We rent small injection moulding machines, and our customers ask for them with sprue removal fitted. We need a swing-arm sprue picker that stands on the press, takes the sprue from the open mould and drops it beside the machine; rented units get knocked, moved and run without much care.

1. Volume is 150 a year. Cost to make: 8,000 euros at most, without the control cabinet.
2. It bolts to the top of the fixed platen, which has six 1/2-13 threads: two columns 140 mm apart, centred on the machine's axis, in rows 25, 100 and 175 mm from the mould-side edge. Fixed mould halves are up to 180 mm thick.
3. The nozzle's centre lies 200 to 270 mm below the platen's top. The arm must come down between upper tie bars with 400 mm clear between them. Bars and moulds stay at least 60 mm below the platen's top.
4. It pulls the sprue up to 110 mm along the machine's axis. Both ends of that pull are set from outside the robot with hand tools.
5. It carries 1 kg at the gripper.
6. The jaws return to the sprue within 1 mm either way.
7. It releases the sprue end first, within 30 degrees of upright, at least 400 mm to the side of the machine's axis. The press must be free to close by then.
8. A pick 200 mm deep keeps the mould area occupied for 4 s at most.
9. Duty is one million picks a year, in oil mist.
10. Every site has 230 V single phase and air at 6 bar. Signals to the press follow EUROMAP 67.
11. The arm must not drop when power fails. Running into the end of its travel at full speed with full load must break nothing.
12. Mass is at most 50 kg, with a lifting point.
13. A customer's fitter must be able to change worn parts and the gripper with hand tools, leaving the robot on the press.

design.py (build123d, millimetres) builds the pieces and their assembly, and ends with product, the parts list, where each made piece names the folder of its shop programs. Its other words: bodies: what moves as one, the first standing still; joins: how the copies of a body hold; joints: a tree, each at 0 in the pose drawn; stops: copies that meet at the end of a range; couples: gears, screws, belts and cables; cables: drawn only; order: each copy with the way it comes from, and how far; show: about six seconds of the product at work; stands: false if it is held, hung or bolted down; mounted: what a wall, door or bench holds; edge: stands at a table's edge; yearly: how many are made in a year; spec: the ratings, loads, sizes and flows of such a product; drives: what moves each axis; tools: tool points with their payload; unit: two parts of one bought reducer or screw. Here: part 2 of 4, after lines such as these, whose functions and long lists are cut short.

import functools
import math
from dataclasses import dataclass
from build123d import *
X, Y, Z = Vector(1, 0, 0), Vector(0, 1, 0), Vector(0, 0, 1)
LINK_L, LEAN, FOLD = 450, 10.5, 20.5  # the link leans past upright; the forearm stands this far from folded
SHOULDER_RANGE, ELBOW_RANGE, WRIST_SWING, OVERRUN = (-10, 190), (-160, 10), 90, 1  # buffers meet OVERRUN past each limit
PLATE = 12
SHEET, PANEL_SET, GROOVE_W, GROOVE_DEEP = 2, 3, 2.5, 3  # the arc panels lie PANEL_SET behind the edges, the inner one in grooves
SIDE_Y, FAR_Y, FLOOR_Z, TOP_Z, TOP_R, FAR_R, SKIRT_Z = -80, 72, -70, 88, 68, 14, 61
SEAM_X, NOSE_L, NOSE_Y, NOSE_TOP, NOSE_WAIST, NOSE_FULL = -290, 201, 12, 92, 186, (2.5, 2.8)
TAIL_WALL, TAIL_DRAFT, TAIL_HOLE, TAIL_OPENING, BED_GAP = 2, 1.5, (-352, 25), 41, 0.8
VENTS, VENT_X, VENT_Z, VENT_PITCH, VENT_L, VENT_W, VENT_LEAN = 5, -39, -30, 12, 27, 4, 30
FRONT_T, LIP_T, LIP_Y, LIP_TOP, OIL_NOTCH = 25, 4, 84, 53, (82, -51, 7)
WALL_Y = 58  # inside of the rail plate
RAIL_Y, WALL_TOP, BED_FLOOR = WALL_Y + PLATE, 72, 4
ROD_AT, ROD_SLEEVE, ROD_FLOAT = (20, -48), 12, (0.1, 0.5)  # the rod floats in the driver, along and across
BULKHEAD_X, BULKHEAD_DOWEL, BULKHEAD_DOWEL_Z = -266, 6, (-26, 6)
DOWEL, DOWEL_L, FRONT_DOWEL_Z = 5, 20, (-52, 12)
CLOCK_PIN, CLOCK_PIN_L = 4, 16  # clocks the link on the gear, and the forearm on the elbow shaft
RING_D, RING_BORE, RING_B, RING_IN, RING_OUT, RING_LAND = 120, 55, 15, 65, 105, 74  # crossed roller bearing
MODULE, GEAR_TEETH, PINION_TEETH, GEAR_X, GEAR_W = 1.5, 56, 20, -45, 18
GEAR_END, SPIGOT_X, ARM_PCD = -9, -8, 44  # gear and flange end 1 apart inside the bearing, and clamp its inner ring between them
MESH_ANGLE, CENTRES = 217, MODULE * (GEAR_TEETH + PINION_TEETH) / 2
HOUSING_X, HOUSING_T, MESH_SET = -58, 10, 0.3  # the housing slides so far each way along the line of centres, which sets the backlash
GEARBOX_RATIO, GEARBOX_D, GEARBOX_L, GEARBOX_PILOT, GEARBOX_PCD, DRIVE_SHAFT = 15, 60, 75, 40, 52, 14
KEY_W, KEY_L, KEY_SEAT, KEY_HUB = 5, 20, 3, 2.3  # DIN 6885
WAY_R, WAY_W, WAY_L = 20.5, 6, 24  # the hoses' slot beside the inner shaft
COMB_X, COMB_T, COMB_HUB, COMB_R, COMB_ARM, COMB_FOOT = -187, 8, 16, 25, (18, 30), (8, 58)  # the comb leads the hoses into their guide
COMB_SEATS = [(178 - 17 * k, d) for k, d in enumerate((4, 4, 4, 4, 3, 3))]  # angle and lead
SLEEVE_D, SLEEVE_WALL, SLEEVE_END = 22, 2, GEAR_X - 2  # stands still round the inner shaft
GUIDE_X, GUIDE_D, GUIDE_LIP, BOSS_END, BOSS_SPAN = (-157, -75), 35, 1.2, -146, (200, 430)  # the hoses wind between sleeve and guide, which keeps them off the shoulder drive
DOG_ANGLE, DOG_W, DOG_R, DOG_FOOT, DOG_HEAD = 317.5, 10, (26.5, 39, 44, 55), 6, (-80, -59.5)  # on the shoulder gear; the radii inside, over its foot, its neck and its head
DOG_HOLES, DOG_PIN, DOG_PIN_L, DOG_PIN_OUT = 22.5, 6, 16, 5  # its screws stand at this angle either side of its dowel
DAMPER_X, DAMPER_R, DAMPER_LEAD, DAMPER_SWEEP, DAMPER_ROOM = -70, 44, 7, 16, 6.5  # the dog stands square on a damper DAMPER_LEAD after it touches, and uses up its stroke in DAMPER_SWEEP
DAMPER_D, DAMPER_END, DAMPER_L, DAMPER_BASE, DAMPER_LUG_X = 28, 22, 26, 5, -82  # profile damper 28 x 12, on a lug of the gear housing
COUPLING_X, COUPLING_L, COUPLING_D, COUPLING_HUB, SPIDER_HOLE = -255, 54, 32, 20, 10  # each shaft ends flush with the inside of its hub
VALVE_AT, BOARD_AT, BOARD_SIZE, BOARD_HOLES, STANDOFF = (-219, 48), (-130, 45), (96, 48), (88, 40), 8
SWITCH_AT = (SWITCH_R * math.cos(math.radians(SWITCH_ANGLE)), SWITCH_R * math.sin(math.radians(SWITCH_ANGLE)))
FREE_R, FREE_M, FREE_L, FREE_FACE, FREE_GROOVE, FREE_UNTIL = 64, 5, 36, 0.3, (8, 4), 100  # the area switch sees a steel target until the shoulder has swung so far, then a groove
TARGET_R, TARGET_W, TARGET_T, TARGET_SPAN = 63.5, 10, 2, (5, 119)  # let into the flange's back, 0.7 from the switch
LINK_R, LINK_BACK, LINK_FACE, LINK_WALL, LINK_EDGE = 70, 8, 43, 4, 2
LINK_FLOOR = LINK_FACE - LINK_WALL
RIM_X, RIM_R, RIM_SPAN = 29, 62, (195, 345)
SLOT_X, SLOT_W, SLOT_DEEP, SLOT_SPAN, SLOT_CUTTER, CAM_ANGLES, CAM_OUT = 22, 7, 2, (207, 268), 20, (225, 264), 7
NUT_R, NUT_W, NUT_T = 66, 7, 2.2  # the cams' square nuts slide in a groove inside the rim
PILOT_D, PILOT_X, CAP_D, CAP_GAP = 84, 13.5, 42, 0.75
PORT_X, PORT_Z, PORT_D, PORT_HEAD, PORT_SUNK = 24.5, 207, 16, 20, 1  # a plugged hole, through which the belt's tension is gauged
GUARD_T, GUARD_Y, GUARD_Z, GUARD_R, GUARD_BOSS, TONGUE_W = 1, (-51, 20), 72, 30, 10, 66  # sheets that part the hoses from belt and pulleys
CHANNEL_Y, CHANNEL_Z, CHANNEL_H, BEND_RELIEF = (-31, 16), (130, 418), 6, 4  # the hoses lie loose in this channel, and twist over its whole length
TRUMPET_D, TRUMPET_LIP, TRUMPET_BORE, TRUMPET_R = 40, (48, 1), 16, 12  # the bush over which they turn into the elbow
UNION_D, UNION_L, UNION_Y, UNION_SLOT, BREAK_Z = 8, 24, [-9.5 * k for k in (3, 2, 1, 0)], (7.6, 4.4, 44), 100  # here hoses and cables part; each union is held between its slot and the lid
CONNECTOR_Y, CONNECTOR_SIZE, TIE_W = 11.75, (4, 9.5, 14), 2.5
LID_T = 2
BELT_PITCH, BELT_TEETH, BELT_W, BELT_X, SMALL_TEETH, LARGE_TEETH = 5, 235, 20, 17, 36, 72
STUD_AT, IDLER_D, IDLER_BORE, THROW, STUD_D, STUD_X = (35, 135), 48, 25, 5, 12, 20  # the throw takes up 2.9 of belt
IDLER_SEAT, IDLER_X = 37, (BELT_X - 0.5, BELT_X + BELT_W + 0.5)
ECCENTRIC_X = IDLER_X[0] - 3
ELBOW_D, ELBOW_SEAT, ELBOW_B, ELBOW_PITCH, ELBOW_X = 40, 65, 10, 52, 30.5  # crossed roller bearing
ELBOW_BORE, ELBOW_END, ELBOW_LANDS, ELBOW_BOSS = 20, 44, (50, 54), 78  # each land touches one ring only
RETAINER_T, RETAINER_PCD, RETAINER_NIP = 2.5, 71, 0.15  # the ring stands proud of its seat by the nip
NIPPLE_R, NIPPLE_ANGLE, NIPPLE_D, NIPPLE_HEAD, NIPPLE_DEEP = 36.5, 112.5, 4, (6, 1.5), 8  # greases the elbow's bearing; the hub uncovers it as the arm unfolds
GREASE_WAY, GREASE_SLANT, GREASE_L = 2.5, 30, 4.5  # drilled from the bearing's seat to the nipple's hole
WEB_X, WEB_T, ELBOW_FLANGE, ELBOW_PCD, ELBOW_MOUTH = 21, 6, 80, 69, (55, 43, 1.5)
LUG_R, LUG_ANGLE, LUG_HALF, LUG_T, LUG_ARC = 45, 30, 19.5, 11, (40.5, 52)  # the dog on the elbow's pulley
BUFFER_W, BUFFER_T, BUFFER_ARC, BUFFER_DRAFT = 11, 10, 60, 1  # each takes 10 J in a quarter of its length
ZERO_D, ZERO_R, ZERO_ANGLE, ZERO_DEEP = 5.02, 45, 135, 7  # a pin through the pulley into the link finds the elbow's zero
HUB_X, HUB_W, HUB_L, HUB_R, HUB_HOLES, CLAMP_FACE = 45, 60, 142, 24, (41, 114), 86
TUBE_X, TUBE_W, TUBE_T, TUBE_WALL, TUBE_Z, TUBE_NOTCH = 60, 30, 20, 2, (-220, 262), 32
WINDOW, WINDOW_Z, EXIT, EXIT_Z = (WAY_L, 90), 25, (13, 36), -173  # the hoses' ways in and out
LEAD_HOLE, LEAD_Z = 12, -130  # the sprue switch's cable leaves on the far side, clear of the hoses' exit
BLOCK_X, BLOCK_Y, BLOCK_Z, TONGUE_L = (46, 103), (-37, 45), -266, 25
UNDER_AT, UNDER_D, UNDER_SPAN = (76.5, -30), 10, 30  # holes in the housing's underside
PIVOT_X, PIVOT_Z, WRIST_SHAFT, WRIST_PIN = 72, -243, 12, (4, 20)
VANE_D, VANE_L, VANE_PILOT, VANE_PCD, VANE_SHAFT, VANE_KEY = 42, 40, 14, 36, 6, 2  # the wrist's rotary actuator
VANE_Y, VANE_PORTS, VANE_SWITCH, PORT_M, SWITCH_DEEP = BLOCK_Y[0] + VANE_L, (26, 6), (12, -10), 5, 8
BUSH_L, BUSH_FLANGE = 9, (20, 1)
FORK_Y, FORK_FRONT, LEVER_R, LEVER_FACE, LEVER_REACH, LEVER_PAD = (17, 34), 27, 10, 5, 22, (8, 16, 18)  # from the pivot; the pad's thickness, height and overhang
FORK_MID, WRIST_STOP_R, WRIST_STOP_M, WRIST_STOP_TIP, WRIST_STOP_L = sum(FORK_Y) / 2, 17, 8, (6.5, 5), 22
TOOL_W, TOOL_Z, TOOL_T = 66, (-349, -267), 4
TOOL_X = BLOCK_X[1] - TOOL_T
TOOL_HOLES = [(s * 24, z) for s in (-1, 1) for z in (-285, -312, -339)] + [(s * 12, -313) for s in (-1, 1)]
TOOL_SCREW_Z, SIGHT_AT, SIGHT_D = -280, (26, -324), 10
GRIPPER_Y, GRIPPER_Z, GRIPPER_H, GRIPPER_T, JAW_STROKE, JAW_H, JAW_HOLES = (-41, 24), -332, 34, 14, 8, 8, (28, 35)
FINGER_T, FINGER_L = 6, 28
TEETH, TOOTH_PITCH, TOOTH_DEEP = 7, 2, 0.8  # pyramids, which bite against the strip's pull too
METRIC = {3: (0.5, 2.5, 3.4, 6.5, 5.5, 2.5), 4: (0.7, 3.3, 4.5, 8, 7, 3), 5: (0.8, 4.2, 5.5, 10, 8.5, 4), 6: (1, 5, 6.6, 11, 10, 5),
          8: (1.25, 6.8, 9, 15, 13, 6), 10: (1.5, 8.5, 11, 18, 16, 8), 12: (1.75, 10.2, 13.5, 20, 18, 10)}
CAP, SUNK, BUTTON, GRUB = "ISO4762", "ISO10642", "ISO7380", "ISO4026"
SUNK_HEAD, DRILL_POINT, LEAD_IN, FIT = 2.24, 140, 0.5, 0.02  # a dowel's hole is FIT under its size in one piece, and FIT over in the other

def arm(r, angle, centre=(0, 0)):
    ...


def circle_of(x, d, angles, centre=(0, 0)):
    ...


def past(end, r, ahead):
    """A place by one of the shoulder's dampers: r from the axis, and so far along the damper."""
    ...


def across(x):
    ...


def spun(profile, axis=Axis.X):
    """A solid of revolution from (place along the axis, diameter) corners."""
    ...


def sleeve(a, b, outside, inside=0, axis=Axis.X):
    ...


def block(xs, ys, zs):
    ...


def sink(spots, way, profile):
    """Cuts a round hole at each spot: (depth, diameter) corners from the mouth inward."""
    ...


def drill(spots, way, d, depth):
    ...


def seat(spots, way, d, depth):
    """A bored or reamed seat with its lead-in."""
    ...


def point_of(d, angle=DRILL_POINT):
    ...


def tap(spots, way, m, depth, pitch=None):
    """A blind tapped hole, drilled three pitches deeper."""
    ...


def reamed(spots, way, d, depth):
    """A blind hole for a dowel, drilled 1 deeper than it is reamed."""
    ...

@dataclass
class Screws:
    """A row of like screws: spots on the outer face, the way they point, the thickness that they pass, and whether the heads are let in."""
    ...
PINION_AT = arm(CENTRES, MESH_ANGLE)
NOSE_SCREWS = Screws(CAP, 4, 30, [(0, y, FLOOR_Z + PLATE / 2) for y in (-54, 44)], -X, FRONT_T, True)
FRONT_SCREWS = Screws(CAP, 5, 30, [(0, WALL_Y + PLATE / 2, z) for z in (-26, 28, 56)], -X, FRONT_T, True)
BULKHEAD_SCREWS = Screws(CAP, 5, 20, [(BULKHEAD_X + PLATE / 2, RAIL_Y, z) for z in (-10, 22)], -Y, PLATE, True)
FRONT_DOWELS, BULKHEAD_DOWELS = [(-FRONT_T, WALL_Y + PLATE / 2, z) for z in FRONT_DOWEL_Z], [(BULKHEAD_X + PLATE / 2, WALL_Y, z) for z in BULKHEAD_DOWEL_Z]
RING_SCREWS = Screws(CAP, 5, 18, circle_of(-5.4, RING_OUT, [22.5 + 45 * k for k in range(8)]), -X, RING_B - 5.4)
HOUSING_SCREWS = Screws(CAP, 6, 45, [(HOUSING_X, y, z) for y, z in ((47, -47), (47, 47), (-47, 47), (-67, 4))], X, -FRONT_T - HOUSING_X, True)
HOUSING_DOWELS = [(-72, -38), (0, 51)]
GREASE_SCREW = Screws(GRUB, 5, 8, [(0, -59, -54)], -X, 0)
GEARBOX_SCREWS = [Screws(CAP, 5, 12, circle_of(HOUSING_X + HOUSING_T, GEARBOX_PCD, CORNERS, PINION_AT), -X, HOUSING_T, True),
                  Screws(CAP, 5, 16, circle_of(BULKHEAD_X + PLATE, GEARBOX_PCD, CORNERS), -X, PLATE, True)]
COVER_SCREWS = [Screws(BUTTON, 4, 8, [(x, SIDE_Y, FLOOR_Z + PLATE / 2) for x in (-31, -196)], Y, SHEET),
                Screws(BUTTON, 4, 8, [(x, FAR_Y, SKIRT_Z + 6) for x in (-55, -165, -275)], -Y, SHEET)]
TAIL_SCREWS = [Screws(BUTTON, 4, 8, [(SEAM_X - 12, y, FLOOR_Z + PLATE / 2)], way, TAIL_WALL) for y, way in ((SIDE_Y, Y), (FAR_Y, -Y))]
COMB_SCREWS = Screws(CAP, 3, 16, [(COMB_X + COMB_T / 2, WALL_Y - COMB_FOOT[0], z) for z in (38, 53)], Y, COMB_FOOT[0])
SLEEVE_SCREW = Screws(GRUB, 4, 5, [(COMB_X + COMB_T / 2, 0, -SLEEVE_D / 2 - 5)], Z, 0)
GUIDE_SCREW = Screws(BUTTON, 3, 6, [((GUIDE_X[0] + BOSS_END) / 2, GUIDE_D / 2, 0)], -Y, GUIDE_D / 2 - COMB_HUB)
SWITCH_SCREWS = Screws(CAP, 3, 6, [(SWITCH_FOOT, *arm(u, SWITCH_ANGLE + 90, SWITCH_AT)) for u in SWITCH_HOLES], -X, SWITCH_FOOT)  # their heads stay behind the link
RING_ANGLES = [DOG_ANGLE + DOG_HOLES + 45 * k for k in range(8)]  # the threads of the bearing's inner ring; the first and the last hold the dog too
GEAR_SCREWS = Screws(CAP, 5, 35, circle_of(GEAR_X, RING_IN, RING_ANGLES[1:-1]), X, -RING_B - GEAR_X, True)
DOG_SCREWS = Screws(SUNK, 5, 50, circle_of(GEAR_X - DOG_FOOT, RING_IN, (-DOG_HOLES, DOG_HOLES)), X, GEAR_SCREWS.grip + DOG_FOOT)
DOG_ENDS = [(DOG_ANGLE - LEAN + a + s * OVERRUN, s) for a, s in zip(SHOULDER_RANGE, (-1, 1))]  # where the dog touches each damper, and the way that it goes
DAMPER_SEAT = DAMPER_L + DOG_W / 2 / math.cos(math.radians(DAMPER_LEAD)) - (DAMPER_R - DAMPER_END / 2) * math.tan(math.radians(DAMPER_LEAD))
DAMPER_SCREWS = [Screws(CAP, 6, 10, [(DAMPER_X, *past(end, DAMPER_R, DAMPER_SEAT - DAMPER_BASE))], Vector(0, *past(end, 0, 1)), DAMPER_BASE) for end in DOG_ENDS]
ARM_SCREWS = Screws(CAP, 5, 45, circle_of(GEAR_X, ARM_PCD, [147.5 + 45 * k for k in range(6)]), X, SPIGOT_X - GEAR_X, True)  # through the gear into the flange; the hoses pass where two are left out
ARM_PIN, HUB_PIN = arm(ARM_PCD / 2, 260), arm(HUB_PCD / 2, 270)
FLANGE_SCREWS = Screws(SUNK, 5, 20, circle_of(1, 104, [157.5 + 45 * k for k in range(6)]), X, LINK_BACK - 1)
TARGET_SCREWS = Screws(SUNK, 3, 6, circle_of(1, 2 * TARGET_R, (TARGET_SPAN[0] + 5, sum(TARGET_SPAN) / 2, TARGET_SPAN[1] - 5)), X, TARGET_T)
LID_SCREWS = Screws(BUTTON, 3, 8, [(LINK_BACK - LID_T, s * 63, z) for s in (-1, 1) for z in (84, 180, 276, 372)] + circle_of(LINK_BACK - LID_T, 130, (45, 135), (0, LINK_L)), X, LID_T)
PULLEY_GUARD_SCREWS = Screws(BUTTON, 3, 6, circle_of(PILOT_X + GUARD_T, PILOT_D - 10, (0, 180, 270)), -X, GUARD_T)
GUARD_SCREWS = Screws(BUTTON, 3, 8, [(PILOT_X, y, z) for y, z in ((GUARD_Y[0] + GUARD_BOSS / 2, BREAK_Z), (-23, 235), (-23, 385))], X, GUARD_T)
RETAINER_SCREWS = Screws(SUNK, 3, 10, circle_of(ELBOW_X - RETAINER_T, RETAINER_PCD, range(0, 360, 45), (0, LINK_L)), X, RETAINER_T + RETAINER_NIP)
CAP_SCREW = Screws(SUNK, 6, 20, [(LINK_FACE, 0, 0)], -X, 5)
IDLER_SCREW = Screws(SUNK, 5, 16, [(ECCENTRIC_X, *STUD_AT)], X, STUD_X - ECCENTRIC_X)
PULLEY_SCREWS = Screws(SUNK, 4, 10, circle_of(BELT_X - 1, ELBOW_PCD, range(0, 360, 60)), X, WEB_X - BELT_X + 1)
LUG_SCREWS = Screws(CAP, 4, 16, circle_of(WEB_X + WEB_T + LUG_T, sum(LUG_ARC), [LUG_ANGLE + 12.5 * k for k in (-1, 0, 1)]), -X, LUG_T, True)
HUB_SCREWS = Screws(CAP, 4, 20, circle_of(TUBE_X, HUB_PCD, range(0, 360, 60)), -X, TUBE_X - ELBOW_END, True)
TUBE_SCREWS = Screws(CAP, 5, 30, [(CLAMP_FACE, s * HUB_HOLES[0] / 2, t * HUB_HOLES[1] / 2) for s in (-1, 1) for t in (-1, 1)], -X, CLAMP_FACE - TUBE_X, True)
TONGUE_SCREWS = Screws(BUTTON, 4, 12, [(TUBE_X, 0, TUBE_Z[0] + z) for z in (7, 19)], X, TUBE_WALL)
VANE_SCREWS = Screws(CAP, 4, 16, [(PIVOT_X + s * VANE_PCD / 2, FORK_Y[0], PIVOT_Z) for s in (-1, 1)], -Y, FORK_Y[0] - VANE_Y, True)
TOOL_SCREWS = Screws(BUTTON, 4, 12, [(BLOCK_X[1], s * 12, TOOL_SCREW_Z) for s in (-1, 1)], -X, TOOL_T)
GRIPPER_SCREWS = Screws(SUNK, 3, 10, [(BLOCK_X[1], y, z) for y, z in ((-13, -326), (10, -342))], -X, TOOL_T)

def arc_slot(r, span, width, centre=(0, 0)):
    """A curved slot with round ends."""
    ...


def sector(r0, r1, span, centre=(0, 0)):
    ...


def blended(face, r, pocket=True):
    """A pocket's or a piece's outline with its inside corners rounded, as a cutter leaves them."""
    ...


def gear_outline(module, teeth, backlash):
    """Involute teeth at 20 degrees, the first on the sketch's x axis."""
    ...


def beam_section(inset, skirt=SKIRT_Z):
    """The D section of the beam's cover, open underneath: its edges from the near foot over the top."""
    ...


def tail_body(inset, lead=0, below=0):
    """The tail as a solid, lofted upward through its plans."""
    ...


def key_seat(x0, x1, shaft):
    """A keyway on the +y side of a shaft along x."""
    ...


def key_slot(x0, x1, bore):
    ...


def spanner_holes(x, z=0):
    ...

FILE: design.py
def make_front_plate():
    with BuildPart() as plate:
        section = beam_section(SHEET + 0.2, FLOOR_Z)
        with BuildSketch(across(0)):
            add(Face(Wire([*section, Edge.make_line(section[-1] @ 1, section[0] @ 0)])))
        extrude(amount=-FRONT_T)
        add(block((-LIP_T, 0), (WALL_Y, LIP_Y), (FLOOR_Z, LIP_TOP)))  # keeps the carriages on the rails
        fillet([e for e in plate.edges().filter_by(Axis.X) if abs(e.center().Z - LIP_TOP) < 0.01 and e.center().Y < RAIL_Y], 7.5)
        with BuildSketch(across(0)):  # the lower carriages are oiled through this notch
            with Locations(OIL_NOTCH[:2]):
                SlotCenterPoint((LIP_T, 0), (0, 0), OIL_NOTCH[2])
        extrude(amount=-LIP_T, mode=Mode.SUBTRACT)
        seat([(0, 0, 0)], -X, RING_D, RING_B)
        drill([(0, 0, 0)], -X, 92, FRONT_T)
        for row in (NOSE_SCREWS, FRONT_SCREWS):
            row.clear()
        RING_SCREWS.thread(FRONT_T - RING_B)
        HOUSING_SCREWS.thread(FRONT_T)
        GREASE_SCREW.thread(FRONT_T)
        SWITCH_SCREWS.thread(LIP_T)
        drill([(0, *at) for at in HOUSING_DOWELS], -X, DOWEL - FIT, FRONT_T)
        reamed(FRONT_DOWELS, X, DOWEL - FIT, DOWEL_L / 2 + 1)
        drill([(0, *SWITCH_AT)], -X, 4.2, LIP_T)  # the arm switch's cable
        sink([(0, 0, FREE_R)], -X, [(0, METRIC[FREE_M][2]), (FRONT_T / 2, METRIC[FREE_M][2]), (FRONT_T / 2, FREE_M), (FRONT_T, FREE_M)])  # M5x0.5 for the area switch
    return plate.part


def make_gear_housing():
    floor, depth, (_, foot, neck, head) = HOUSING_X + HOUSING_T, -FRONT_T - HOUSING_X, DOG_R
    sweep = lambda more: [a + s * (DAMPER_SWEEP + more) for a, s in DOG_ENDS]
    with BuildPart() as housing:
        with BuildSketch(across(HOUSING_X)) as outline:
            Polygon((56, -56), (56, 56), (-52, 56), (-77, 12), (-77, -65), (-4, -65), (6, -56), align=None)
            fillet(outline.vertices(), 8)
        extrude(amount=depth)
        with BuildSketch(mode=Mode.PRIVATE) as lugs:  # the dampers stand on these, either side of the gearbox
            for end in DOG_ENDS:
                Polygon(*[past(end, r, DAMPER_SEAT + t) for r, t in ((35, 0), (66, 0), (66, 23), (35, 23))][::end[1]], align=None)
            with Locations(PINION_AT):
                Circle(GEARBOX_D / 2 + 0.5, mode=Mode.SUBTRACT)
            add(outline.sketch_local, mode=Mode.INTERSECT)
        extrude(across(HOUSING_X) * lugs.sketch, amount=HOUSING_X - DAMPER_LUG_X, dir=-X)
        with BuildSketch(across(HOUSING_X)):  # room for them to bulge
            for end in DOG_ENDS:
                with Locations(past(end, DAMPER_R, DAMPER_SEAT - DAMPER_L / 2)):
                    RectangleRounded(DAMPER_D + 4, DAMPER_L, 5.5, rotation=end[0] + end[1] * DAMPER_LEAD)
        extrude(amount=DAMPER_ROOM, mode=Mode.SUBTRACT)
        with BuildSketch(mode=Mode.PRIVATE) as room:  # for the gears and the gearbox's screws
            Circle(46)
            with Locations(PINION_AT):
                Circle(GEARBOX_PILOT / 2 + 1)
            with Locations(*[s[1:] for s in GEARBOX_SCREWS[0].spots]):
                Circle(6.5)
            with Locations((-35, FLOOR_Z + PLATE + 0.5)):  # the walls stand on down to the bed, and keep the grease round the pinion
                Rectangle(110, PLATE, align=(Align.CENTER, Align.MAX))
        extrude(across(floor) * room.sketch, amount=depth, dir=X, mode=Mode.SUBTRACT)
        with BuildSketch(mode=Mode.PRIVATE) as window:  # the hoses' opening, the window for the dog's foot and neck, and the notch that passes its head at assembly
            Circle(25.2)
            add(sector(20, RING_IN / 2, sweep(DOG_HOLES)))
            add(arc_slot(RING_IN / 2, sweep(DOG_HOLES), 2 * (foot + 1) - RING_IN))
            add(arc_slot(neck - 6, sweep(3), DOG_W + 4))
            with Locations(arm(head - DOG_W, DOG_ANGLE - LEAN)):
                SlotCenterToCenter(DOG_W + 2, DOG_W + 4, rotation=DOG_ANGLE - LEAN)
        extrude(across(HOUSING_X) * blended(window.face(), 2, pocket=False), amount=depth, dir=X, mode=Mode.SUBTRACT)
        with BuildSketch(across(-FRONT_T)):  # the dowels guide it along the line of centres
            with Locations(*HOUSING_DOWELS):
                SlotCenterToCenter(2 * MESH_SET, DOWEL + 0.05, rotation=MESH_ANGLE)
        extrude(amount=-DOWEL_L / 2 - 1, mode=Mode.SUBTRACT)
        seat([(HOUSING_X, *PINION_AT)], X, GEARBOX_PILOT, HOUSING_T)
        GEARBOX_SCREWS[0].clear()
        HOUSING_SCREWS.clear()
        drill(HOUSING_SCREWS.spots, -X, METRIC[HOUSING_SCREWS.m][3], HOUSING_X - DAMPER_LUG_X)
        for row in DAMPER_SCREWS:
            row.thread(DAMPER_L)
    return housing.part


def make_bulkhead():
    floor = FLOOR_Z + BED_FLOOR + 0.5
    with BuildPart() as bulkhead:
        with BuildSketch(across(BULKHEAD_X)) as outline:
            Polygon((WALL_Y, -44), (WALL_Y, 31), (-31, 31), (-31, -31), (2, floor), (32, floor), align=None)
            fillet([v for v in outline.vertices() if v.X < WALL_Y], 8)
        extrude(amount=PLATE)
        seat([(BULKHEAD_X, 0, 0)], X, GEARBOX_PILOT, PLATE)
        GEARBOX_SCREWS[1].clear()
        drill([(BULKHEAD_X, *ROD_AT)], X, 22, PLATE)  # M22x1.5, the nose of an ISO 6432 cylinder
        reamed(BULKHEAD_DOWELS, -Y, BULKHEAD_DOWEL + FIT, DOWEL_L - PLATE + 1)
        BULKHEAD_SCREWS.thread()
    return bulkhead.part


GEAR_BEARING_X, FLANGE_BEARING_X, SMALL_B = GEAR_X + 3, 3, 7
GEAR_PROFILE = [(GEAR_X, 31), (GEAR_X, MODULE * (GEAR_TEETH + 2)), (GEAR_X + GEAR_W, MODULE * (GEAR_TEETH + 2)), (GEAR_X + GEAR_W, RING_LAND), (-RING_B, RING_LAND), (-RING_B, RING_BORE - 0.02),
                (GEAR_END - 0.5, RING_BORE - 0.02), (GEAR_END, RING_BORE - 1), (GEAR_END, 26), (GEAR_BEARING_X + SMALL_B, 26), (GEAR_BEARING_X + SMALL_B, 30), (GEAR_X + 0.5, 30)]
BACKLASH, CASE = 0.06, 0.3  # the teeth are case-hardened; the housing is then set for 0.04 of play at the gear's tightest place


def make_shoulder_gear():
    with BuildPart() as gear:
        add(spun(GEAR_PROFILE))
        add(sleeve(GEAR_X, GEAR_X + GEAR_W, 100, RING_LAND + 2), mode=Mode.SUBTRACT)
        with BuildSketch(across(GEAR_X)):
            add(gear_outline(MODULE, GEAR_TEETH, BACKLASH))
            Circle(RING_LAND / 2, mode=Mode.SUBTRACT)
        extrude(amount=GEAR_W)
        add(sleeve(GEAR_BEARING_X - 1.3, GEAR_BEARING_X, 31.4), mode=Mode.SUBTRACT)  # DIN 472 groove
        with BuildSketch(across(GEAR_X)):
            add(arc_slot(WAY_R + 1, (62, 118), WAY_W + 0.5))
        extrude(amount=GEAR_END - GEAR_X, mode=Mode.SUBTRACT)
        GEAR_SCREWS.clear()
        ARM_SCREWS.clear()
        reamed([(GEAR_END, *ARM_PIN)], -X, CLOCK_PIN + FIT, CLOCK_PIN_L / 2)
        drill(circle_of(GEAR_X, RING_IN, RING_ANGLES[::7]), X, METRIC[DOG_SCREWS.m][2], GEAR_SCREWS.grip)
        reamed(circle_of(GEAR_X, RING_IN, [DOG_ANGLE]), X, DOG_PIN - FIT, DOG_PIN_L - DOG_PIN_OUT + 1)
    return gear.part


def make_shoulder_dog():  # drawn on the y axis; it reaches through the housing, and meets a damper at each end of the shoulder's swing
    (inside, foot, neck, head), flanks = DOG_R, (-DOG_W / 2, DOG_W / 2)
    with BuildPart() as dog:
        with BuildSketch(mode=Mode.PRIVATE) as outline:
            add(arc_slot((inside + foot) / 2, (-DOG_HOLES, DOG_HOLES), foot - inside))
            with Locations((RING_IN / 2, 0)):
                Rectangle(neck - RING_IN / 2, DOG_W, align=(Align.MIN, Align.CENTER))
        extrude(across(GEAR_X) * blended(outline.face(), 3.5, pocket=False), amount=DOG_FOOT, dir=-X)
        add(block((DOG_HEAD[1], GEAR_X - DOG_FOOT), (inside, neck), flanks))
        add(block(DOG_HEAD, (inside, head), flanks))
        DOG_SCREWS.clear()
        reamed([(GEAR_X, RING_IN / 2, 0)], -X, DOG_PIN + FIT, DOG_PIN_OUT + 1)
    return dog.part


PINION_X = (4, 12, 32)  # hub, teeth and end, from the gearbox's face
PINION_PROFILE = [(PINION_X[0], DRIVE_SHAFT + 1), (PINION_X[0], 26), (PINION_X[1], 26), (PINION_X[1], MODULE * (PINION_TEETH + 2)), (PINION_X[2], MODULE * (PINION_TEETH + 2)), (PINION_X[2], DRIVE_SHAFT), (PINION_X[0] + 0.5, DRIVE_SHAFT)]
PINION_SCREW = Screws(GRUB, 4, 5, [(sum(PINION_X[:2]) / 2, -DRIVE_SHAFT / 2 - 5, 0)], Y, 0)


def make_pinion():
    with BuildPart() as pinion:
        add(spun(PINION_PROFILE))
        add(sleeve(*PINION_X[1:], 40, 24), mode=Mode.SUBTRACT)
        with BuildSketch(across(PINION_X[1])):
            add(gear_outline(MODULE, PINION_TEETH, BACKLASH))
            Circle(11, mode=Mode.SUBTRACT)
        extrude(amount=PINION_X[2] - PINION_X[1])
        key_slot(PINION_X[0], PINION_X[2], DRIVE_SHAFT)
        drill(PINION_SCREW.at(-2), Y, PINION_SCREW.m, 9)
    return pinion.part


SHAFT_X = (COUPLING_X + COUPLING_L - COUPLING_HUB, COUPLING_X + COUPLING_L + 4, FLANGE_BEARING_X, LINK_FACE - CAP_SCREW.grip)
SHAFT_PROFILE = [(SHAFT_X[0], 0), (SHAFT_X[0], DRIVE_SHAFT - 1), (SHAFT_X[0] + 0.5, DRIVE_SHAFT), (SHAFT_X[1], DRIVE_SHAFT), (SHAFT_X[1] + 1.5, 17), (SHAFT_X[2], 17), (SHAFT_X[2], 15), (SHAFT_X[3] - 0.5, 15), (SHAFT_X[3], 14), (SHAFT_X[3], 0)]
SHAFT_KEYS = (SHAFT_X[0] + 2, SHAFT_X[3] - KEY_L)


def make_inner_shaft():
    with BuildPart() as shaft:
        add(spun(SHAFT_PROFILE))
        key_seat(SHAFT_KEYS[0], SHAFT_KEYS[0] + KEY_L, DRIVE_SHAFT)
        key_seat(SHAFT_KEYS[1], SHAFT_X[3] + KEY_W, 15)  # open at the end: the key follows the shaft in
        CAP_SCREW.thread()
    return shaft.part


def make_hose_comb():  # the leads snap into its seats, and slide there as they wind
    (under, over), (thick, top), span = COMB_ARM, COMB_FOOT, (COMB_SEATS[-1][0] - 15, COMB_SEATS[0][0] + 10)
    with BuildPart() as comb:
        with BuildSketch(mode=Mode.PRIVATE) as outline:
            Circle(COMB_HUB)
            add(sector(SLEEVE_D / 2, COMB_R, span))
            Polygon((0, 0), (2 * under, under), (WALL_Y, under), (WALL_Y, top), (WALL_Y - thick, top), (WALL_Y - thick, over), (under, over), arm(COMB_R, span[0]), align=None)
        extrude(across(COMB_X) * blended(outline.face(), 3.5, pocket=False), amount=COMB_T, dir=X)
        with BuildSketch(across(COMB_X + COMB_T)):  # the guide's boss, open where the leads go in
            add(arc_slot((SLEEVE_D / 2 + COMB_HUB) / 2, BOSS_SPAN, COMB_HUB - SLEEVE_D / 2))
        extrude(amount=BOSS_END - COMB_X - COMB_T)
        with BuildSketch(across(COMB_X)):
            for angle, d in COMB_SEATS:
                with Locations(Pos(*arm(WAY_R + 1, angle)) * Rot(0, 0, angle)):
                    Circle(d / 2 + 0.2)
                    Rectangle(COMB_T, 0.8 * d, align=(Align.MIN, Align.CENTER))
        extrude(amount=COMB_T, mode=Mode.SUBTRACT)
        seat([(COMB_X, 0, 0)], X, SLEEVE_D + 0.1, BOSS_END - COMB_X)
        COMB_SCREWS.clear()
        drill(SLEEVE_SCREW.at(-1), Z, SLEEVE_SCREW.m, COMB_T)
        drill(GUIDE_SCREW.spots, -Y, GUIDE_SCREW.m, COMB_T)
    return comb.part


def make_hose_sleeve():  # the hoses wind on to it as the arm swings
    with BuildPart() as tube:
        add(sleeve(COMB_X, SLEEVE_END, SLEEVE_D, SLEEVE_D - 2 * SLEEVE_WALL))
    return tube.part


GUIDE_BORE = 2 * COMB_HUB + 0.1


def make_hose_guide():
    with BuildPart() as guide:
        add(sleeve(*GUIDE_X, GUIDE_D, GUIDE_BORE))
        fillet(guide.edges().filter_by(GeomType.CIRCLE).group_by(SortBy.RADIUS)[0], GUIDE_LIP)
        drill(GUIDE_SCREW.spots, -Y, METRIC[GUIDE_SCREW.m][2], GUIDE_D / 4)
    return guide.part


def make_beam_cover():
    outside, inside = beam_section(0), beam_section(SHEET)
    with BuildPart() as cover:
        with BuildSketch(across(0)):
            add(Face(Wire([*outside, *inside, Edge.make_line(outside[0] @ 0, inside[0] @ 0), Edge.make_line(outside[-1] @ 1, inside[-1] @ 1)])))
        extrude(amount=SEAM_X)
        with BuildSketch(Plane.XZ.offset(-SIDE_Y)):  # vents beside the shoulder drive
            with Locations(*[(VENT_X - k * VENT_PITCH, VENT_Z) for k in range(VENTS)]):
                SlotOverall(VENT_L, VENT_W, rotation=90 - VENT_LEAN)
        extrude(amount=-SHEET, mode=Mode.SUBTRACT)
        for row in COVER_SCREWS:
            row.clear()
    return cover.part


def make_tail_cover():
    with BuildPart() as cover:
        add(tail_body(0, lead=10, below=5))
        add(tail_body(TAIL_WALL, lead=20, below=10), mode=Mode.SUBTRACT)
        add(block((SEAM_X - 2 * NOSE_L, SEAM_X - 0.5), (-100, 100), (FLOOR_Z, 100)), mode=Mode.INTERSECT)
        drill([(*TAIL_HOLE, TOP_Z + 1)], -Z, TAIL_OPENING, 10)
        for row in TAIL_SCREWS:
            drill(row.at(-1), row.way, METRIC[row.m][2], 5)
    return cover.part


def make_junction_board():
    with BuildPart() as board:
        with BuildSketch():
            Rectangle(*BOARD_SIZE)
            with GridLocations(*BOARD_HOLES, 2, 2):
                Circle(1.6, mode=Mode.SUBTRACT)
        extrude(amount=1.6)
    return board.part


# ==== Upper link

FLANGE_PROFILE = [(SPIGOT_X, 29), (SPIGOT_X, RING_BORE - 1), (SPIGOT_X + 0.5, RING_BORE - 0.02), (0, RING_BORE - 0.02), (0, RING_LAND), (1, RING_LAND), (1, 2 * LINK_R), (RIM_X, 2 * LINK_R), (RIM_X, 2 * RIM_R + 0.6), (LINK_BACK, 2 * RIM_R + 0.6),
                  (LINK_BACK, PILOT_D - 0.03), (PILOT_X - 0.5, PILOT_D - 0.03), (PILOT_X, PILOT_D - 1), (PILOT_X, 24), (FLANGE_BEARING_X + SMALL_B, 24), (FLANGE_BEARING_X + SMALL_B, 28), (SPIGOT_X + 0.5, 28)]
CAM_CUTS = [(LINK_R - SLOT_DEEP, SLOT_W, 1, SLOT_SPAN), (NUT_R - 0.5, METRIC[4][2], 1, (SLOT_SPAN[0] + 2.5, SLOT_SPAN[1] - 2.5)), (NUT_R, NUT_W + 0.2, -1, SLOT_SPAN)]  # floor, width, from outside or inside, span
FREE_SPAN = (90 + LEAN - SHOULDER_RANGE[1] - OVERRUN - DAMPER_SWEEP, 90 + LEAN - FREE_UNTIL)


def make_shoulder_flange():
    with BuildPart() as flange:
        add(spun(FLANGE_PROFILE))
        add(sleeve(FLANGE_BEARING_X - 1.3, FLANGE_BEARING_X, 29.4), mode=Mode.SUBTRACT)  # DIN 472 groove
        with BuildSketch(across(LINK_BACK)):  # the rim stays only round the link's heel
            add(sector(RIM_R - 2, LINK_R + 2, (RIM_SPAN[1], RIM_SPAN[0] + 360)))
        extrude(amount=RIM_X, mode=Mode.SUBTRACT)
        for floor, width, side, span in CAM_CUTS:  # T slot in which the switch cams are set; a disc cutter runs out at its ends
            with BuildSketch(across(SLOT_X - width / 2)):
                add(arc_slot(floor + side * SLOT_CUTTER / 2, span, SLOT_CUTTER))
            extrude(amount=width, mode=Mode.SUBTRACT)
        with BuildSketch(across(1)):  # over this groove the area switch drops out
            add(arc_slot(FREE_R, FREE_SPAN, FREE_GROOVE[0]))
        extrude(amount=FREE_GROOVE[1], mode=Mode.SUBTRACT)
        with BuildSketch(across(1)):  # the target's seat
            add(arc_slot(TARGET_R, TARGET_SPAN, TARGET_W + 0.4))
        extrude(amount=TARGET_T, mode=Mode.SUBTRACT)
        with BuildSketch(across(SPIGOT_X)):  # the hoses' way
            with Locations((0, WAY_R + 3)):
                RectangleRounded(WAY_L + 1, 2 * WAY_W, 3.5)
        extrude(amount=RIM_X, mode=Mode.SUBTRACT)
        add(block((LINK_BACK, PILOT_X), (-WAY_L / 2 - 0.5, WAY_L / 2 + 0.5), (WAY_R + 2, PILOT_D)), mode=Mode.SUBTRACT)
        ARM_SCREWS.thread()
        PULLEY_GUARD_SCREWS.thread()
        TARGET_SCREWS.thread(LINK_BACK)
        reamed([(SPIGOT_X, *ARM_PIN)], X, CLOCK_PIN - FIT, CLOCK_PIN_L / 2 + 1)
        FLANGE_SCREWS.clear()
    return flange.part


def make_area_target():
    with BuildPart() as target:
        with BuildSketch(across(1)):
            add(arc_slot(TARGET_R, TARGET_SPAN, TARGET_W))
        extrude(amount=TARGET_T)
        TARGET_SCREWS.clear()
    return target.part


def make_switch_cam():  # drawn at the top of the rim; it slides in the slot, and the head of its clamping screw trips the switch
    with BuildPart() as cam:
        add(block((SLOT_X - SLOT_W / 2 + 0.1, SLOT_X + SLOT_W / 2 - 0.1), (-7, 7), (LINK_R - SLOT_DEEP, LINK_R + CAM_OUT)))
        drill([(SLOT_X, 0, LINK_R + CAM_OUT)], -Z, METRIC[4][2], SLOT_DEEP + CAM_OUT)
    return cam.part


LUG_X, GUARD_X, ZERO_AT = WEB_X + WEB_T + 1, PILOT_X + GUARD_T, arm(ZERO_R, ZERO_ANGLE - FOLD, (0, LINK_L))
BUFFER_ENDS = [(LUG_ANGLE - FOLD + a + s * (OVERRUN + LUG_HALF), s) for a, s in zip(ELBOW_RANGE, (-1, 1))]  # where the dog touches each buffer, and the way that it goes
NIPPLE_AT = (LINK_FACE, *arm(NIPPLE_R, NIPPLE_ANGLE, (0, LINK_L)))
GREASE_FROM = Vector(ELBOW_X + ELBOW_B / 2 - 0.5, *arm(ELBOW_SEAT / 2, NIPPLE_ANGLE, (0, LINK_L)))
GREASE_ALONG = Vector(math.sin(math.radians(GREASE_SLANT)), *arm(math.cos(math.radians(GREASE_SLANT)), NIPPLE_ANGLE))

def make_upper_link():
    inside, elbow = LINK_R - LINK_WALL, (0, LINK_L)
    with BuildPart() as link:
        with BuildSketch(across(LINK_BACK)):
            with Locations((0, LINK_L / 2)):
                SlotCenterToCenter(LINK_L, 2 * LINK_R, rotation=90)
        extrude(amount=LINK_FACE - LINK_BACK)
        fillet(link.faces().sort_by(Axis.X)[-1].edges(), LINK_EDGE)
        with BuildSketch(across(LINK_BACK)):  # step for the flange's rim
            add(arc_slot(RIM_R + 8, (RIM_SPAN[0] - 0.5, RIM_SPAN[1] + 0.5), 16))
        extrude(amount=RIM_X + 0.3 - LINK_BACK, mode=Mode.SUBTRACT)
        with BuildSketch(mode=Mode.PRIVATE) as room:  # the belt's room
            Polygon((-36, 0), (36, 0), (36, 48), (inside, 62), (inside, LINK_L), (-inside, LINK_L), (-inside, 62), (-36, 48), align=None)
            Circle(PILOT_D / 2)
            with Locations(elbow):
                Circle(inside)
            with Locations(*[s[1:] for s in LID_SCREWS.spots], (0, LINK_L + inside - 1)):
                Circle(4.5, mode=Mode.SUBTRACT)
        extrude(across(LINK_BACK) * blended(room.face(), 5.5), amount=LINK_FLOOR - LINK_BACK, dir=X, mode=Mode.SUBTRACT)
        with BuildSketch(across(BELT_X)):  # rib between the belt's runs
            with Locations((0, 280)):
                SlotOverall(200, LINK_WALL, rotation=90)
        extrude(amount=LINK_FLOOR - BELT_X)
        with BuildSketch(across(LINK_BACK)):  # the end lug is a ledge for the hose guard
            add(sector(inside - 10, inside, (70, 110), elbow))
        extrude(amount=GUARD_X - LINK_BACK, mode=Mode.SUBTRACT)
        with Locations(*[(0, *s[1:]) for s in GUARD_SCREWS.spots]):  # and these are its bosses
            add(sleeve(GUARD_X, LINK_FLOOR, GUARD_BOSS))
        with BuildSketch(across(LUG_X)):  # the elbow's boss, and the solid sector whose hollow ends carry the buffers
            with Locations(elbow):
                Circle(LUG_R + BUFFER_W / 2 - 1)
            add(arc_slot(LUG_R, [a + s * BUFFER_ARC for a, s in BUFFER_ENDS], BUFFER_W, elbow), mode=Mode.SUBTRACT)
        extrude(amount=LINK_FLOOR - LUG_X)
        with Locations((0, *STUD_AT)):  # the eccentric's stud
            add(spun([(STUD_X, 0), (STUD_X, STUD_D - 0.06 - 2 * LEAD_IN), (STUD_X + LEAD_IN, STUD_D - 0.06), (LINK_FLOOR, STUD_D - 0.06), (LINK_FLOOR, 0)]))
        drill([(LUG_X, *elbow)], X, ELBOW_BOSS + 3, ELBOW_X + RETAINER_NIP - LUG_X)
        seat([(ELBOW_X + RETAINER_NIP, *elbow)], X, ELBOW_SEAT, ELBOW_B - RETAINER_NIP)
        drill([(ELBOW_X, *elbow)], X, ELBOW_LANDS[1], LINK_FACE)
        reamed([(LUG_X, *ZERO_AT)], X, ZERO_D, ZERO_DEEP)
        reamed([NIPPLE_AT], -X, NIPPLE_D - FIT, NIPPLE_DEEP)
        drill([NIPPLE_AT], -X, NIPPLE_HEAD[0] + 0.5, NIPPLE_HEAD[1])
        sink([GREASE_FROM], GREASE_ALONG, [(-GREASE_WAY, GREASE_WAY), (GREASE_L, GREASE_WAY), (GREASE_L + point_of(GREASE_WAY), 0)])
        drill([(LINK_FLOOR, 0, 0)], X, CAP_D + 2 * CAP_GAP, LINK_WALL)
        sink([(PORT_X, -LINK_R, PORT_Z)], Y, [(0, PORT_HEAD + 0.5), (PORT_SUNK, PORT_HEAD + 0.5), (PORT_SUNK, PORT_D), (LINK_WALL + 1, PORT_D)])
        for row in (FLANGE_SCREWS, LID_SCREWS, IDLER_SCREW, GUARD_SCREWS, RETAINER_SCREWS):
            row.thread()
    return link.part


def make_elbow_buffer():  # drawn flat about the elbow's axis, with its face on the x axis; its round end is glued in the link's sector
    outer, inner = [[arm(LUG_R + s * BUFFER_W / 2, BUFFER_ARC * t) for t in (0, 0.5, 1)] for s in (1, -1)]
    with BuildPart() as buffer:
        with BuildSketch():
            with BuildLine():
                Line(inner[0], outer[0])
                ThreePointArc(*outer)
                ThreePointArc(outer[2], arm(BUFFER_W / 2, BUFFER_ARC + 90, arm(LUG_R, BUFFER_ARC)), inner[2])
                ThreePointArc(*inner[::-1])
            make_face()
        extrude(amount=BUFFER_T / 2)
        draft(buffer.faces().filter_by(Plane.XY, reverse=True), Plane.XY, BUFFER_DRAFT)
        mirror(about=Plane.XY)
    return buffer.part


def make_elbow_dog():
    with BuildPart() as dog:
        with BuildSketch(across(WEB_X + WEB_T)):
            add(sector(*LUG_ARC, (LUG_ANGLE - LUG_HALF, LUG_ANGLE + LUG_HALF)))
        extrude(amount=LUG_T)
        LUG_SCREWS.clear()
    return dog.part


def make_bearing_retainer():  # presses the elbow bearing's split ring shut
    with BuildPart() as ring:
        with Locations((0, 0, LINK_L)):
            add(sleeve(ELBOW_X - RETAINER_T, ELBOW_X, ELBOW_BOSS, ELBOW_LANDS[1]))
        RETAINER_SCREWS.clear()
    return ring.part


def make_pulley_guard():
    with BuildPart() as guard:
        with BuildSketch(across(PILOT_X)):
            Circle(PILOT_D / 2 - 1)
            with Locations((0, (GUARD_Z - 1) / 2)):
                RectangleRounded(TONGUE_W, GUARD_Z - 1, 3)
            Circle(SLEEVE_D / 2, mode=Mode.SUBTRACT)
        extrude(amount=GUARD_T)
        PULLEY_GUARD_SCREWS.clear()
    return guard.part


GUARD_WEB = (CHANNEL_Y[0] + 2 * GUARD_T, CHANNEL_Y[1] - 2 * GUARD_T)
TIE_Z, TIE_SPAN = [BREAK_Z + s * CONNECTOR_SIZE[2] / 2 for s in (-1, 1)], CONNECTOR_SIZE[1] + 1


def make_hose_guard():  # the hoses lie on the side away from the belt
    wide, (union, hose, long) = CHANNEL_Y[1] - CHANNEL_Y[0], UNION_SLOT
    with BuildPart() as guard:
        with BuildSketch(across(PILOT_X)):
            for (near, far), top in ((GUARD_Y, CHANNEL_Z[0] - BEND_RELIEF), (GUARD_WEB, LINK_L)):
                with Locations((near, GUARD_Z)):
                    RectangleRounded(far - near, top - GUARD_Z, 3, align=Align.MIN)
            with Locations((0, LINK_L)):
                Circle(GUARD_R)
                RectangleRounded(2 * GUARD_BOSS, LINK_R - LINK_WALL - 1, 3, align=(Align.CENTER, Align.MIN))
                Circle(TRUMPET_D / 2 + 0.1, mode=Mode.SUBTRACT)
            with Locations(*[(y, BREAK_Z) for y in UNION_Y]):
                Rectangle(union, UNION_L + 0.4, mode=Mode.SUBTRACT)
                SlotOverall(long, hose, rotation=90, mode=Mode.SUBTRACT)
            with Locations(*[(CONNECTOR_Y + s * TIE_SPAN / 2, z) for s in (-1, 1) for z in TIE_Z]):
                SlotOverall(TIE_W + 2.5, 1.6, rotation=90, mode=Mode.SUBTRACT)
        extrude(amount=GUARD_T)
        with BuildSketch(Plane.XY.offset(CHANNEL_Z[0])):  # the bent sides
            with Locations((GUARD_X - CHANNEL_H, sum(CHANNEL_Y) / 2)):
                RectangleRounded(2 * CHANNEL_H, wide, 2 * GUARD_T)
                RectangleRounded(2 * (CHANNEL_H - GUARD_T), wide - 2 * GUARD_T, GUARD_T, mode=Mode.SUBTRACT)
                Rectangle(CHANNEL_H, wide, align=(Align.MIN, Align.CENTER), mode=Mode.INTERSECT)
        extrude(amount=CHANNEL_Z[1] - CHANNEL_Z[0])
        GUARD_SCREWS.clear()
    return guard.part


TRUMPET_X, TRUMPET_GROOVE = PILOT_X - TRUMPET_LIP[1], (GUARD_X + 0.05, GUARD_X + 1.9, 37.5)  # DIN 471
TRUMPET_PROFILE = [(TRUMPET_X, TRUMPET_BORE), (TRUMPET_X, TRUMPET_LIP[0]), (PILOT_X, TRUMPET_LIP[0]), (PILOT_X, TRUMPET_D), (GUARD_X + 3, TRUMPET_D), (GUARD_X + 11, TRUMPET_D - 16),
                   (GUARD_X + 11, TRUMPET_BORE + 1), (GUARD_X + 10.5, TRUMPET_BORE)]


def make_elbow_bush():  # stands still in the guard, and reaches into the elbow shaft
    with BuildPart() as bush:
        add(spun(TRUMPET_PROFILE))
        fillet(bush.faces().sort_by(Axis.X)[0].inner_wires()[0].edges(), TRUMPET_R)
        add(sleeve(*TRUMPET_GROOVE[:2], TRUMPET_LIP[0], TRUMPET_GROOVE[2]), mode=Mode.SUBTRACT)
    return bush.part


def make_link_lid():
    with BuildPart() as lid:
        with BuildSketch(across(LINK_BACK)):
            with Locations((0, LINK_L / 2)):
                SlotCenterToCenter(LINK_L, 2 * LINK_R - 0.6, rotation=90)
            with Locations((0, 30)):
                Rectangle(2 * LINK_R, 2 * LINK_R, align=(Align.CENTER, Align.MAX), mode=Mode.SUBTRACT)
            Circle(LINK_R + 0.5, mode=Mode.SUBTRACT)
        extrude(amount=-LID_T)
        LID_SCREWS.clear()
    return lid.part


CAP_PROFILE = [(LINK_FLOOR - 0.5, 0), (LINK_FLOOR - 0.5, CAP_D), (LINK_FACE - 0.3, CAP_D), (LINK_FACE, CAP_D - 0.6), (LINK_FACE, 0)]


def make_hub_cap():
    with BuildPart() as cap:
        add(spun(CAP_PROFILE))
        CAP_SCREW.clear()
    return cap.part


ECCENTRIC_PROFILE = [(ECCENTRIC_X, 0), (ECCENTRIC_X, IDLER_BORE - 1), (ECCENTRIC_X + 0.5, IDLER_BORE - 0.02), (IDLER_X[1], IDLER_BORE - 0.02), (IDLER_X[1], 28.5), (LINK_FLOOR, 28.5), (LINK_FLOOR, 0)]
IDLER_GROOVE = (IDLER_X[0] - 1.4, IDLER_X[0] - 0.1, 23.9)  # DIN 471


def make_eccentric():  # turned by two pin holes, it presses the idler on the belt
    with BuildPart() as eccentric:
        add(spun(ECCENTRIC_PROFILE))
        add(sleeve(*IDLER_GROOVE[:2], 30, IDLER_GROOVE[2]), mode=Mode.SUBTRACT)
        drill([(STUD_X - 0.2, 0, THROW)], X, STUD_D, LINK_FLOOR)
        Screws(SUNK, IDLER_SCREW.m, IDLER_SCREW.length, [(ECCENTRIC_X, 0, THROW)], X, IDLER_SCREW.grip).clear()
        spanner_holes(ECCENTRIC_X, -5)
    return eccentric.part


ROLLER_PROFILE = [(IDLER_X[0], IDLER_SEAT + 1), (IDLER_X[0], IDLER_D), (IDLER_X[1], IDLER_D), (IDLER_X[1], IDLER_SEAT + 1), (IDLER_X[1] - 0.5, IDLER_SEAT - 0.02), (IDLER_X[1] - SMALL_B, IDLER_SEAT - 0.02),
                  (IDLER_X[1] - SMALL_B, 34.5), (IDLER_X[0] + SMALL_B, 34.5), (IDLER_X[0] + SMALL_B, IDLER_SEAT - 0.02), (IDLER_X[0] + 0.5, IDLER_SEAT - 0.02)]


def make_idler_roller():
    with BuildPart() as roller:
        add(spun(ROLLER_PROFILE))
    return roller.part


MOUTH_X = BELT_X - 1 + ELBOW_MOUTH[2]
ELBOW_PROFILE = [(BELT_X - 1, ELBOW_MOUTH[0]), (BELT_X - 1, ELBOW_FLANGE - 0.02), (WEB_X - 0.5, ELBOW_FLANGE - 0.02), (WEB_X, ELBOW_FLANGE - 1), (WEB_X, ELBOW_LANDS[0]), (ELBOW_X, ELBOW_LANDS[0]), (ELBOW_X, ELBOW_D),
                 (ELBOW_END - 0.5, ELBOW_D), (ELBOW_END, ELBOW_D - 1), (ELBOW_END, ELBOW_BORE + 1), (ELBOW_END - 0.5, ELBOW_BORE),
                 (MOUTH_X + (ELBOW_MOUTH[1] - ELBOW_BORE) / 2, ELBOW_BORE), (MOUTH_X, ELBOW_MOUTH[1]), (MOUTH_X, ELBOW_MOUTH[0])]


def make_elbow_shaft():
    with BuildPart() as shaft:
        add(spun(ELBOW_PROFILE))
        PULLEY_SCREWS.clear()
        HUB_SCREWS.thread()
        reamed([(ELBOW_END, *HUB_PIN)], -X, CLOCK_PIN - FIT, CLOCK_PIN_L / 2 + 1)
    return shaft.part


# ==== Forearm and head

NOSE_X = ELBOW_X + ELBOW_B


def make_elbow_hub():
    with BuildPart() as hub:
        with BuildSketch(across(HUB_X)):
            RectangleRounded(HUB_W, HUB_L, HUB_R)
        extrude(amount=TUBE_X - HUB_X)
        add(sleeve(NOSE_X, HUB_X, ELBOW_LANDS[0]))  # its screws draw this nose on to the bearing's inner ring
        seat([(NOSE_X, 0, 0)], X, ELBOW_D + 0.02, ELBOW_END + 0.5 - NOSE_X)
        seat([(TUBE_X, 0, 0)], -X, ELBOW_BORE, TUBE_X - NOSE_X)
        drill([(TUBE_X, *HUB_PIN)], -X, CLOCK_PIN + FIT, TUBE_X - ELBOW_END)
        HUB_SCREWS.clear()
        TUBE_SCREWS.thread(TUBE_X - HUB_X)
    return hub.part


def make_clamp_cap():  # stands 0.5 off the hub, so that its screws squeeze the tube
    with BuildPart() as cap:
        with BuildSketch(across(CLAMP_FACE)):
            RectangleRounded(HUB_W, HUB_L, HUB_R)
        extrude(amount=TUBE_X + 0.5 - CLAMP_FACE)
        fillet(cap.faces().sort_by(Axis.X)[-1].edges(), 1)
        add(block((TUBE_X, TUBE_X + TUBE_T), (-TUBE_W / 2 - 0.1, TUBE_W / 2 + 0.1), (-HUB_L, HUB_L)), mode=Mode.SUBTRACT)
        TUBE_SCREWS.clear()
    return cap.part


def make_forearm():
    with BuildPart() as tube:
        with BuildSketch(Plane.XY.offset(TUBE_Z[0])):
            with Locations((TUBE_X + TUBE_T / 2, 0)):
                Rectangle(TUBE_T, TUBE_W)
                Rectangle(TUBE_T - 2 * TUBE_WALL, TUBE_W - 2 * TUBE_WALL, mode=Mode.SUBTRACT)
        extrude(amount=TUBE_Z[1] - TUBE_Z[0])
        with BuildSketch(across(TUBE_X)):  # the hoses' window is long enough to set the tube's length by 65
            with Locations((0, WINDOW_Z)):
                RectangleRounded(*WINDOW, 5.5)
        extrude(amount=TUBE_WALL, mode=Mode.SUBTRACT)
        with BuildSketch(across(TUBE_X + TUBE_T)):  # opening at the tail, where the spare hose loops
            with Locations((0, TUBE_Z[1])):
                RectangleRounded(WAY_L, 2 * TUBE_NOTCH, 5.5)
        extrude(amount=-TUBE_WALL, mode=Mode.SUBTRACT)
        with BuildSketch(Plane.XZ):  # the hoses leave for the head through the near wall; the far one stays whole here, and carries the strip's pull
            with Locations((TUBE_X + TUBE_T / 2, EXIT_Z)):
                RectangleRounded(*EXIT, 5.5)
        extrude(amount=TUBE_W, mode=Mode.SUBTRACT)
        drill([(TUBE_X + TUBE_T / 2, 0, LEAD_Z)], Y, LEAD_HOLE, TUBE_W)
        TONGUE_SCREWS.clear()
    return tube.part


PIVOT, FORK_TOP = (PIVOT_X, PIVOT_Z), PIVOT_Z + LEVER_R + 1
WRIST_STOPS = [(PIVOT_X + s * WRIST_STOP_R, FORK_MID, TUBE_Z[0]) for s in (1, -1)]
UNDER_HOLES = [(UNDER_AT[0] + s * UNDER_SPAN / 2, UNDER_AT[1], BLOCK_Z) for s in (-1, 1)]


def make_wrist_housing():
    top, near = TUBE_Z[0], (PIVOT_X, BLOCK_Y[0], PIVOT_Z)
    with BuildPart() as housing:
        add(block(BLOCK_X, BLOCK_Y, (BLOCK_Z, top)))
        with BuildSketch(Plane.XY.offset(top)):  # the tongue that stands in the tube
            with Locations((TUBE_X + TUBE_T / 2 - 0.2, 0)):
                RectangleRounded(TUBE_T - 2 * TUBE_WALL - 0.4, TUBE_W - 2 * TUBE_WALL - 0.4, 1.5)
        extrude(amount=TONGUE_L)
        with BuildSketch(Plane.XY.offset(BLOCK_Z)):  # the lever's fork, open to the rear
            with Locations((PIVOT_X + FORK_FRONT, FORK_MID)):
                RectangleRounded(3 * FORK_FRONT, FORK_Y[1] - FORK_Y[0], 5.5, align=(Align.MAX, Align.CENTER))
        extrude(amount=FORK_TOP - BLOCK_Z, mode=Mode.SUBTRACT)
        seat([near], Y, VANE_D + 0.3, VANE_L)
        drill([near], Y, VANE_PILOT, BLOCK_Y[1] - BLOCK_Y[0])  # one bore for the actuator's pilot and both bushes
        VANE_SCREWS.clear()
        drill(VANE_SCREWS.spots, Y, METRIC[VANE_SCREWS.m][3], BLOCK_Y[1] - FORK_Y[0])  # they go in through the far cheek
        drill(WRIST_STOPS, -Z, WRIST_STOP_M, top - FORK_TOP)
        drill([(PIVOT_X, FORK_MID, top)], -Z, WRIST_PIN[0] + 1.5, top - FORK_TOP)  # the way to the lever's pin
        drill([(*UNDER_AT, BLOCK_Z)], Z, UNDER_D, LEVER_R)
        drill(UNDER_HOLES[:1], Z, 4, LEVER_R)  # M4, for hose clips
        tap(UNDER_HOLES[1:], Z, 4, 6)
        TONGUE_SCREWS.thread(TUBE_T)
    return housing.part


WRIST_X = (4, BLOCK_Y[1] - 1 - VANE_Y)  # from the actuator's face
WRIST_PROFILE = [(WRIST_X[0], VANE_SHAFT + 1), (WRIST_X[0], WRIST_SHAFT - 1), (WRIST_X[0] + 0.5, WRIST_SHAFT - 0.03), (WRIST_X[1] - 0.5, WRIST_SHAFT - 0.03), (WRIST_X[1], WRIST_SHAFT - 1), (WRIST_X[1], VANE_SHAFT + FIT), (WRIST_X[0] + 0.5, VANE_SHAFT + FIT)]


def make_wrist_shaft():  # keyed on the actuator's shaft, and pinned to the lever
    with BuildPart() as shaft:
        add(spun(WRIST_PROFILE))
        add(block(WRIST_X, (0, (VANE_SHAFT + VANE_KEY) / 2), (-VANE_KEY / 2, VANE_KEY / 2)), mode=Mode.SUBTRACT)
        drill([(FORK_MID - VANE_Y, 0, WRIST_SHAFT)], -Z, WRIST_PIN[0], 2 * WRIST_SHAFT)
    return shaft.part


LEVER_Y = (FORK_Y[0] + BUSH_FLANGE[1] + 0.1, FORK_Y[1] - BUSH_FLANGE[1] - 0.1)


def make_wrist_lever():  # its two square faces meet the stop screws, so that no blow reaches pin, key or actuator
    (thick, high, overhang), face, top = LEVER_PAD, TOOL_X - PIVOT_X, TOOL_SCREW_Z + 6 - PIVOT_Z
    with BuildPart() as lever:
        with BuildSketch(mode=Mode.PRIVATE) as outline:
            Circle(LEVER_R)
            Polygon((-LEVER_FACE, LEVER_FACE), (-LEVER_FACE, -LEVER_REACH), (LEVER_FACE + 2, -LEVER_REACH), (face - thick, top - high), (face, top - high), (face, top), (LEVER_REACH, 2 - LEVER_REACH), (LEVER_REACH, LEVER_FACE), align=None)
        extrude(Plane.XZ.offset(-LEVER_Y[0]) * Pos(*PIVOT) * blended(outline.face(), 7.5, pocket=False), amount=LEVER_Y[1] - LEVER_Y[0], dir=Y)
        add(block((TOOL_X - thick, TOOL_X), (-overhang, LEVER_Y[1]), (PIVOT_Z + top - high, PIVOT_Z + top)))
        seat([(PIVOT_X, LEVER_Y[1], PIVOT_Z)], -Y, WRIST_SHAFT, LEVER_Y[1] - LEVER_Y[0])
        drill([(PIVOT_X, FORK_MID, PIVOT_Z + LEVER_R)], -Z, WRIST_PIN[0], LEVER_R + LEVER_REACH)
        TOOL_SCREWS.thread(thick)
    return lever.part


def make_tool_plate():
    with BuildPart() as plate:
        with BuildSketch(across(TOOL_X)):
            with Locations((0, sum(TOOL_Z) / 2)):
                RectangleRounded(TOOL_W, TOOL_Z[1] - TOOL_Z[0], 2)
        extrude(amount=TOOL_T)
        drill([(TOOL_X, *at) for at in TOOL_HOLES], X, 3, TOOL_T)  # M3, for other tools
        drill([(TOOL_X, *SIGHT_AT)], X, SIGHT_D, TOOL_T)  # the jaws' guide is oiled through this hole
        TOOL_SCREWS.clear()
        GRIPPER_SCREWS.clear()
    return plate.part


FINGER_TIP = GRIPPER_Y[1] + 0.5 + FINGER_L
TOOTH_ROWS, TOOTH_COLUMNS = [FINGER_TIP - TOOTH_PITCH * (k + 0.6) for k in range(TEETH)], (-TOOTH_PITCH / 2, TOOTH_PITCH / 2)


def make_finger():  # its toothed face lies on z = 0
    vee = [(-TOOTH_DEEP, 0), (TOOTH_DEEP, 0), (0, TOOTH_DEEP)]
    with BuildPart() as finger:
        with BuildSketch(across(-FINGER_T / 2)):
            Polygon((FINGER_TIP - FINGER_L, 0), (FINGER_TIP, 0), (FINGER_TIP, 3.5), (JAW_HOLES[1] + 4, JAW_H), (FINGER_TIP - FINGER_L, JAW_H), align=None)
            with Locations(*[(y, 0) for y in TOOTH_ROWS]):
                Polygon(*vee, align=None, mode=Mode.SUBTRACT)
        extrude(amount=FINGER_T)
        with BuildSketch(Plane.XZ.offset(-FINGER_TIP)):
            with Locations(*[(x, 0) for x in TOOTH_COLUMNS]):
                Polygon(*vee, align=None)
        extrude(amount=FINGER_TIP - TOOTH_ROWS[-1], mode=Mode.SUBTRACT)
        drill([(-FINGER_T / 2, y, JAW_H / 2) for y in JAW_HOLES], X, METRIC[3][2], FINGER_T)
    return finger.part


# ==== Bought parts, drawn simply

def hexagon(x0, x1, flats, plane=Plane.YZ):
    return Solid.extrude(plane.offset(x0) * Face(Wire.make_polygon([arm(flats / math.sqrt(3), a) for a in range(0, 360, 60)])), plane.z_dir * (x1 - x0))


def female(m, start, way, depth, pitch=None):
    return {"male": False, "d": m, "pitch": pitch or METRIC[m][0], "from": list(start), "to": list(Vector(start) + way * depth)}


def male(m, start, way, depth, pitch=None):
    return {**female(m, start, way, depth, pitch), "male": True}


@functools.cache
def make_screw(kind, m, length):
    pitch, head, key = METRIC[m][0], METRIC[m][4], METRIC[m][5]
    shank = [(-length, 0), (-length, m - 1.2 * pitch), (0.6 * pitch - length, m)]
    top, key, crown = {CAP: (m, key, [(0, m), (0, head), (0.9 * m, head), (m, head - 0.2 * m)]),
                       SUNK: (0, 0.62 * m, [(-(SUNK_HEAD - 1) * m / 2, m), (0, SUNK_HEAD * m)]),
                       BUTTON: (0.55 * m, 0.62 * m, [(0, m), (0, 1.9 * m), (0.08 * m, 1.9 * m), (0.3 * m, 1.6 * m), (0.47 * m, 1.15 * m), (0.55 * m, 0.78 * m)]),
                       GRUB: (0, m / 2, [(0, m)])}[kind]
    with BuildPart() as screw:
        add(spun([*shank, *crown, (top, 0)], Axis.Z))
        add(hexagon(top - (0.5 if kind in (CAP, GRUB) else 0.4) * m, top, key, Plane.XY), mode=Mode.SUBTRACT)
    return screw.part


def make_nut(m, flats, high):
    with BuildPart() as nut:
        add(hexagon(0, high, flats, Plane.XY))
        add(sleeve(0, high, m, axis=Axis.Z), mode=Mode.SUBTRACT)
    return nut.part


def make_dowel(d, length):
    return spun([(0, 0), (0, d - 1), (0.5, d), (length - 0.5, d), (length, d - 1), (length, 0)], Axis.Z)
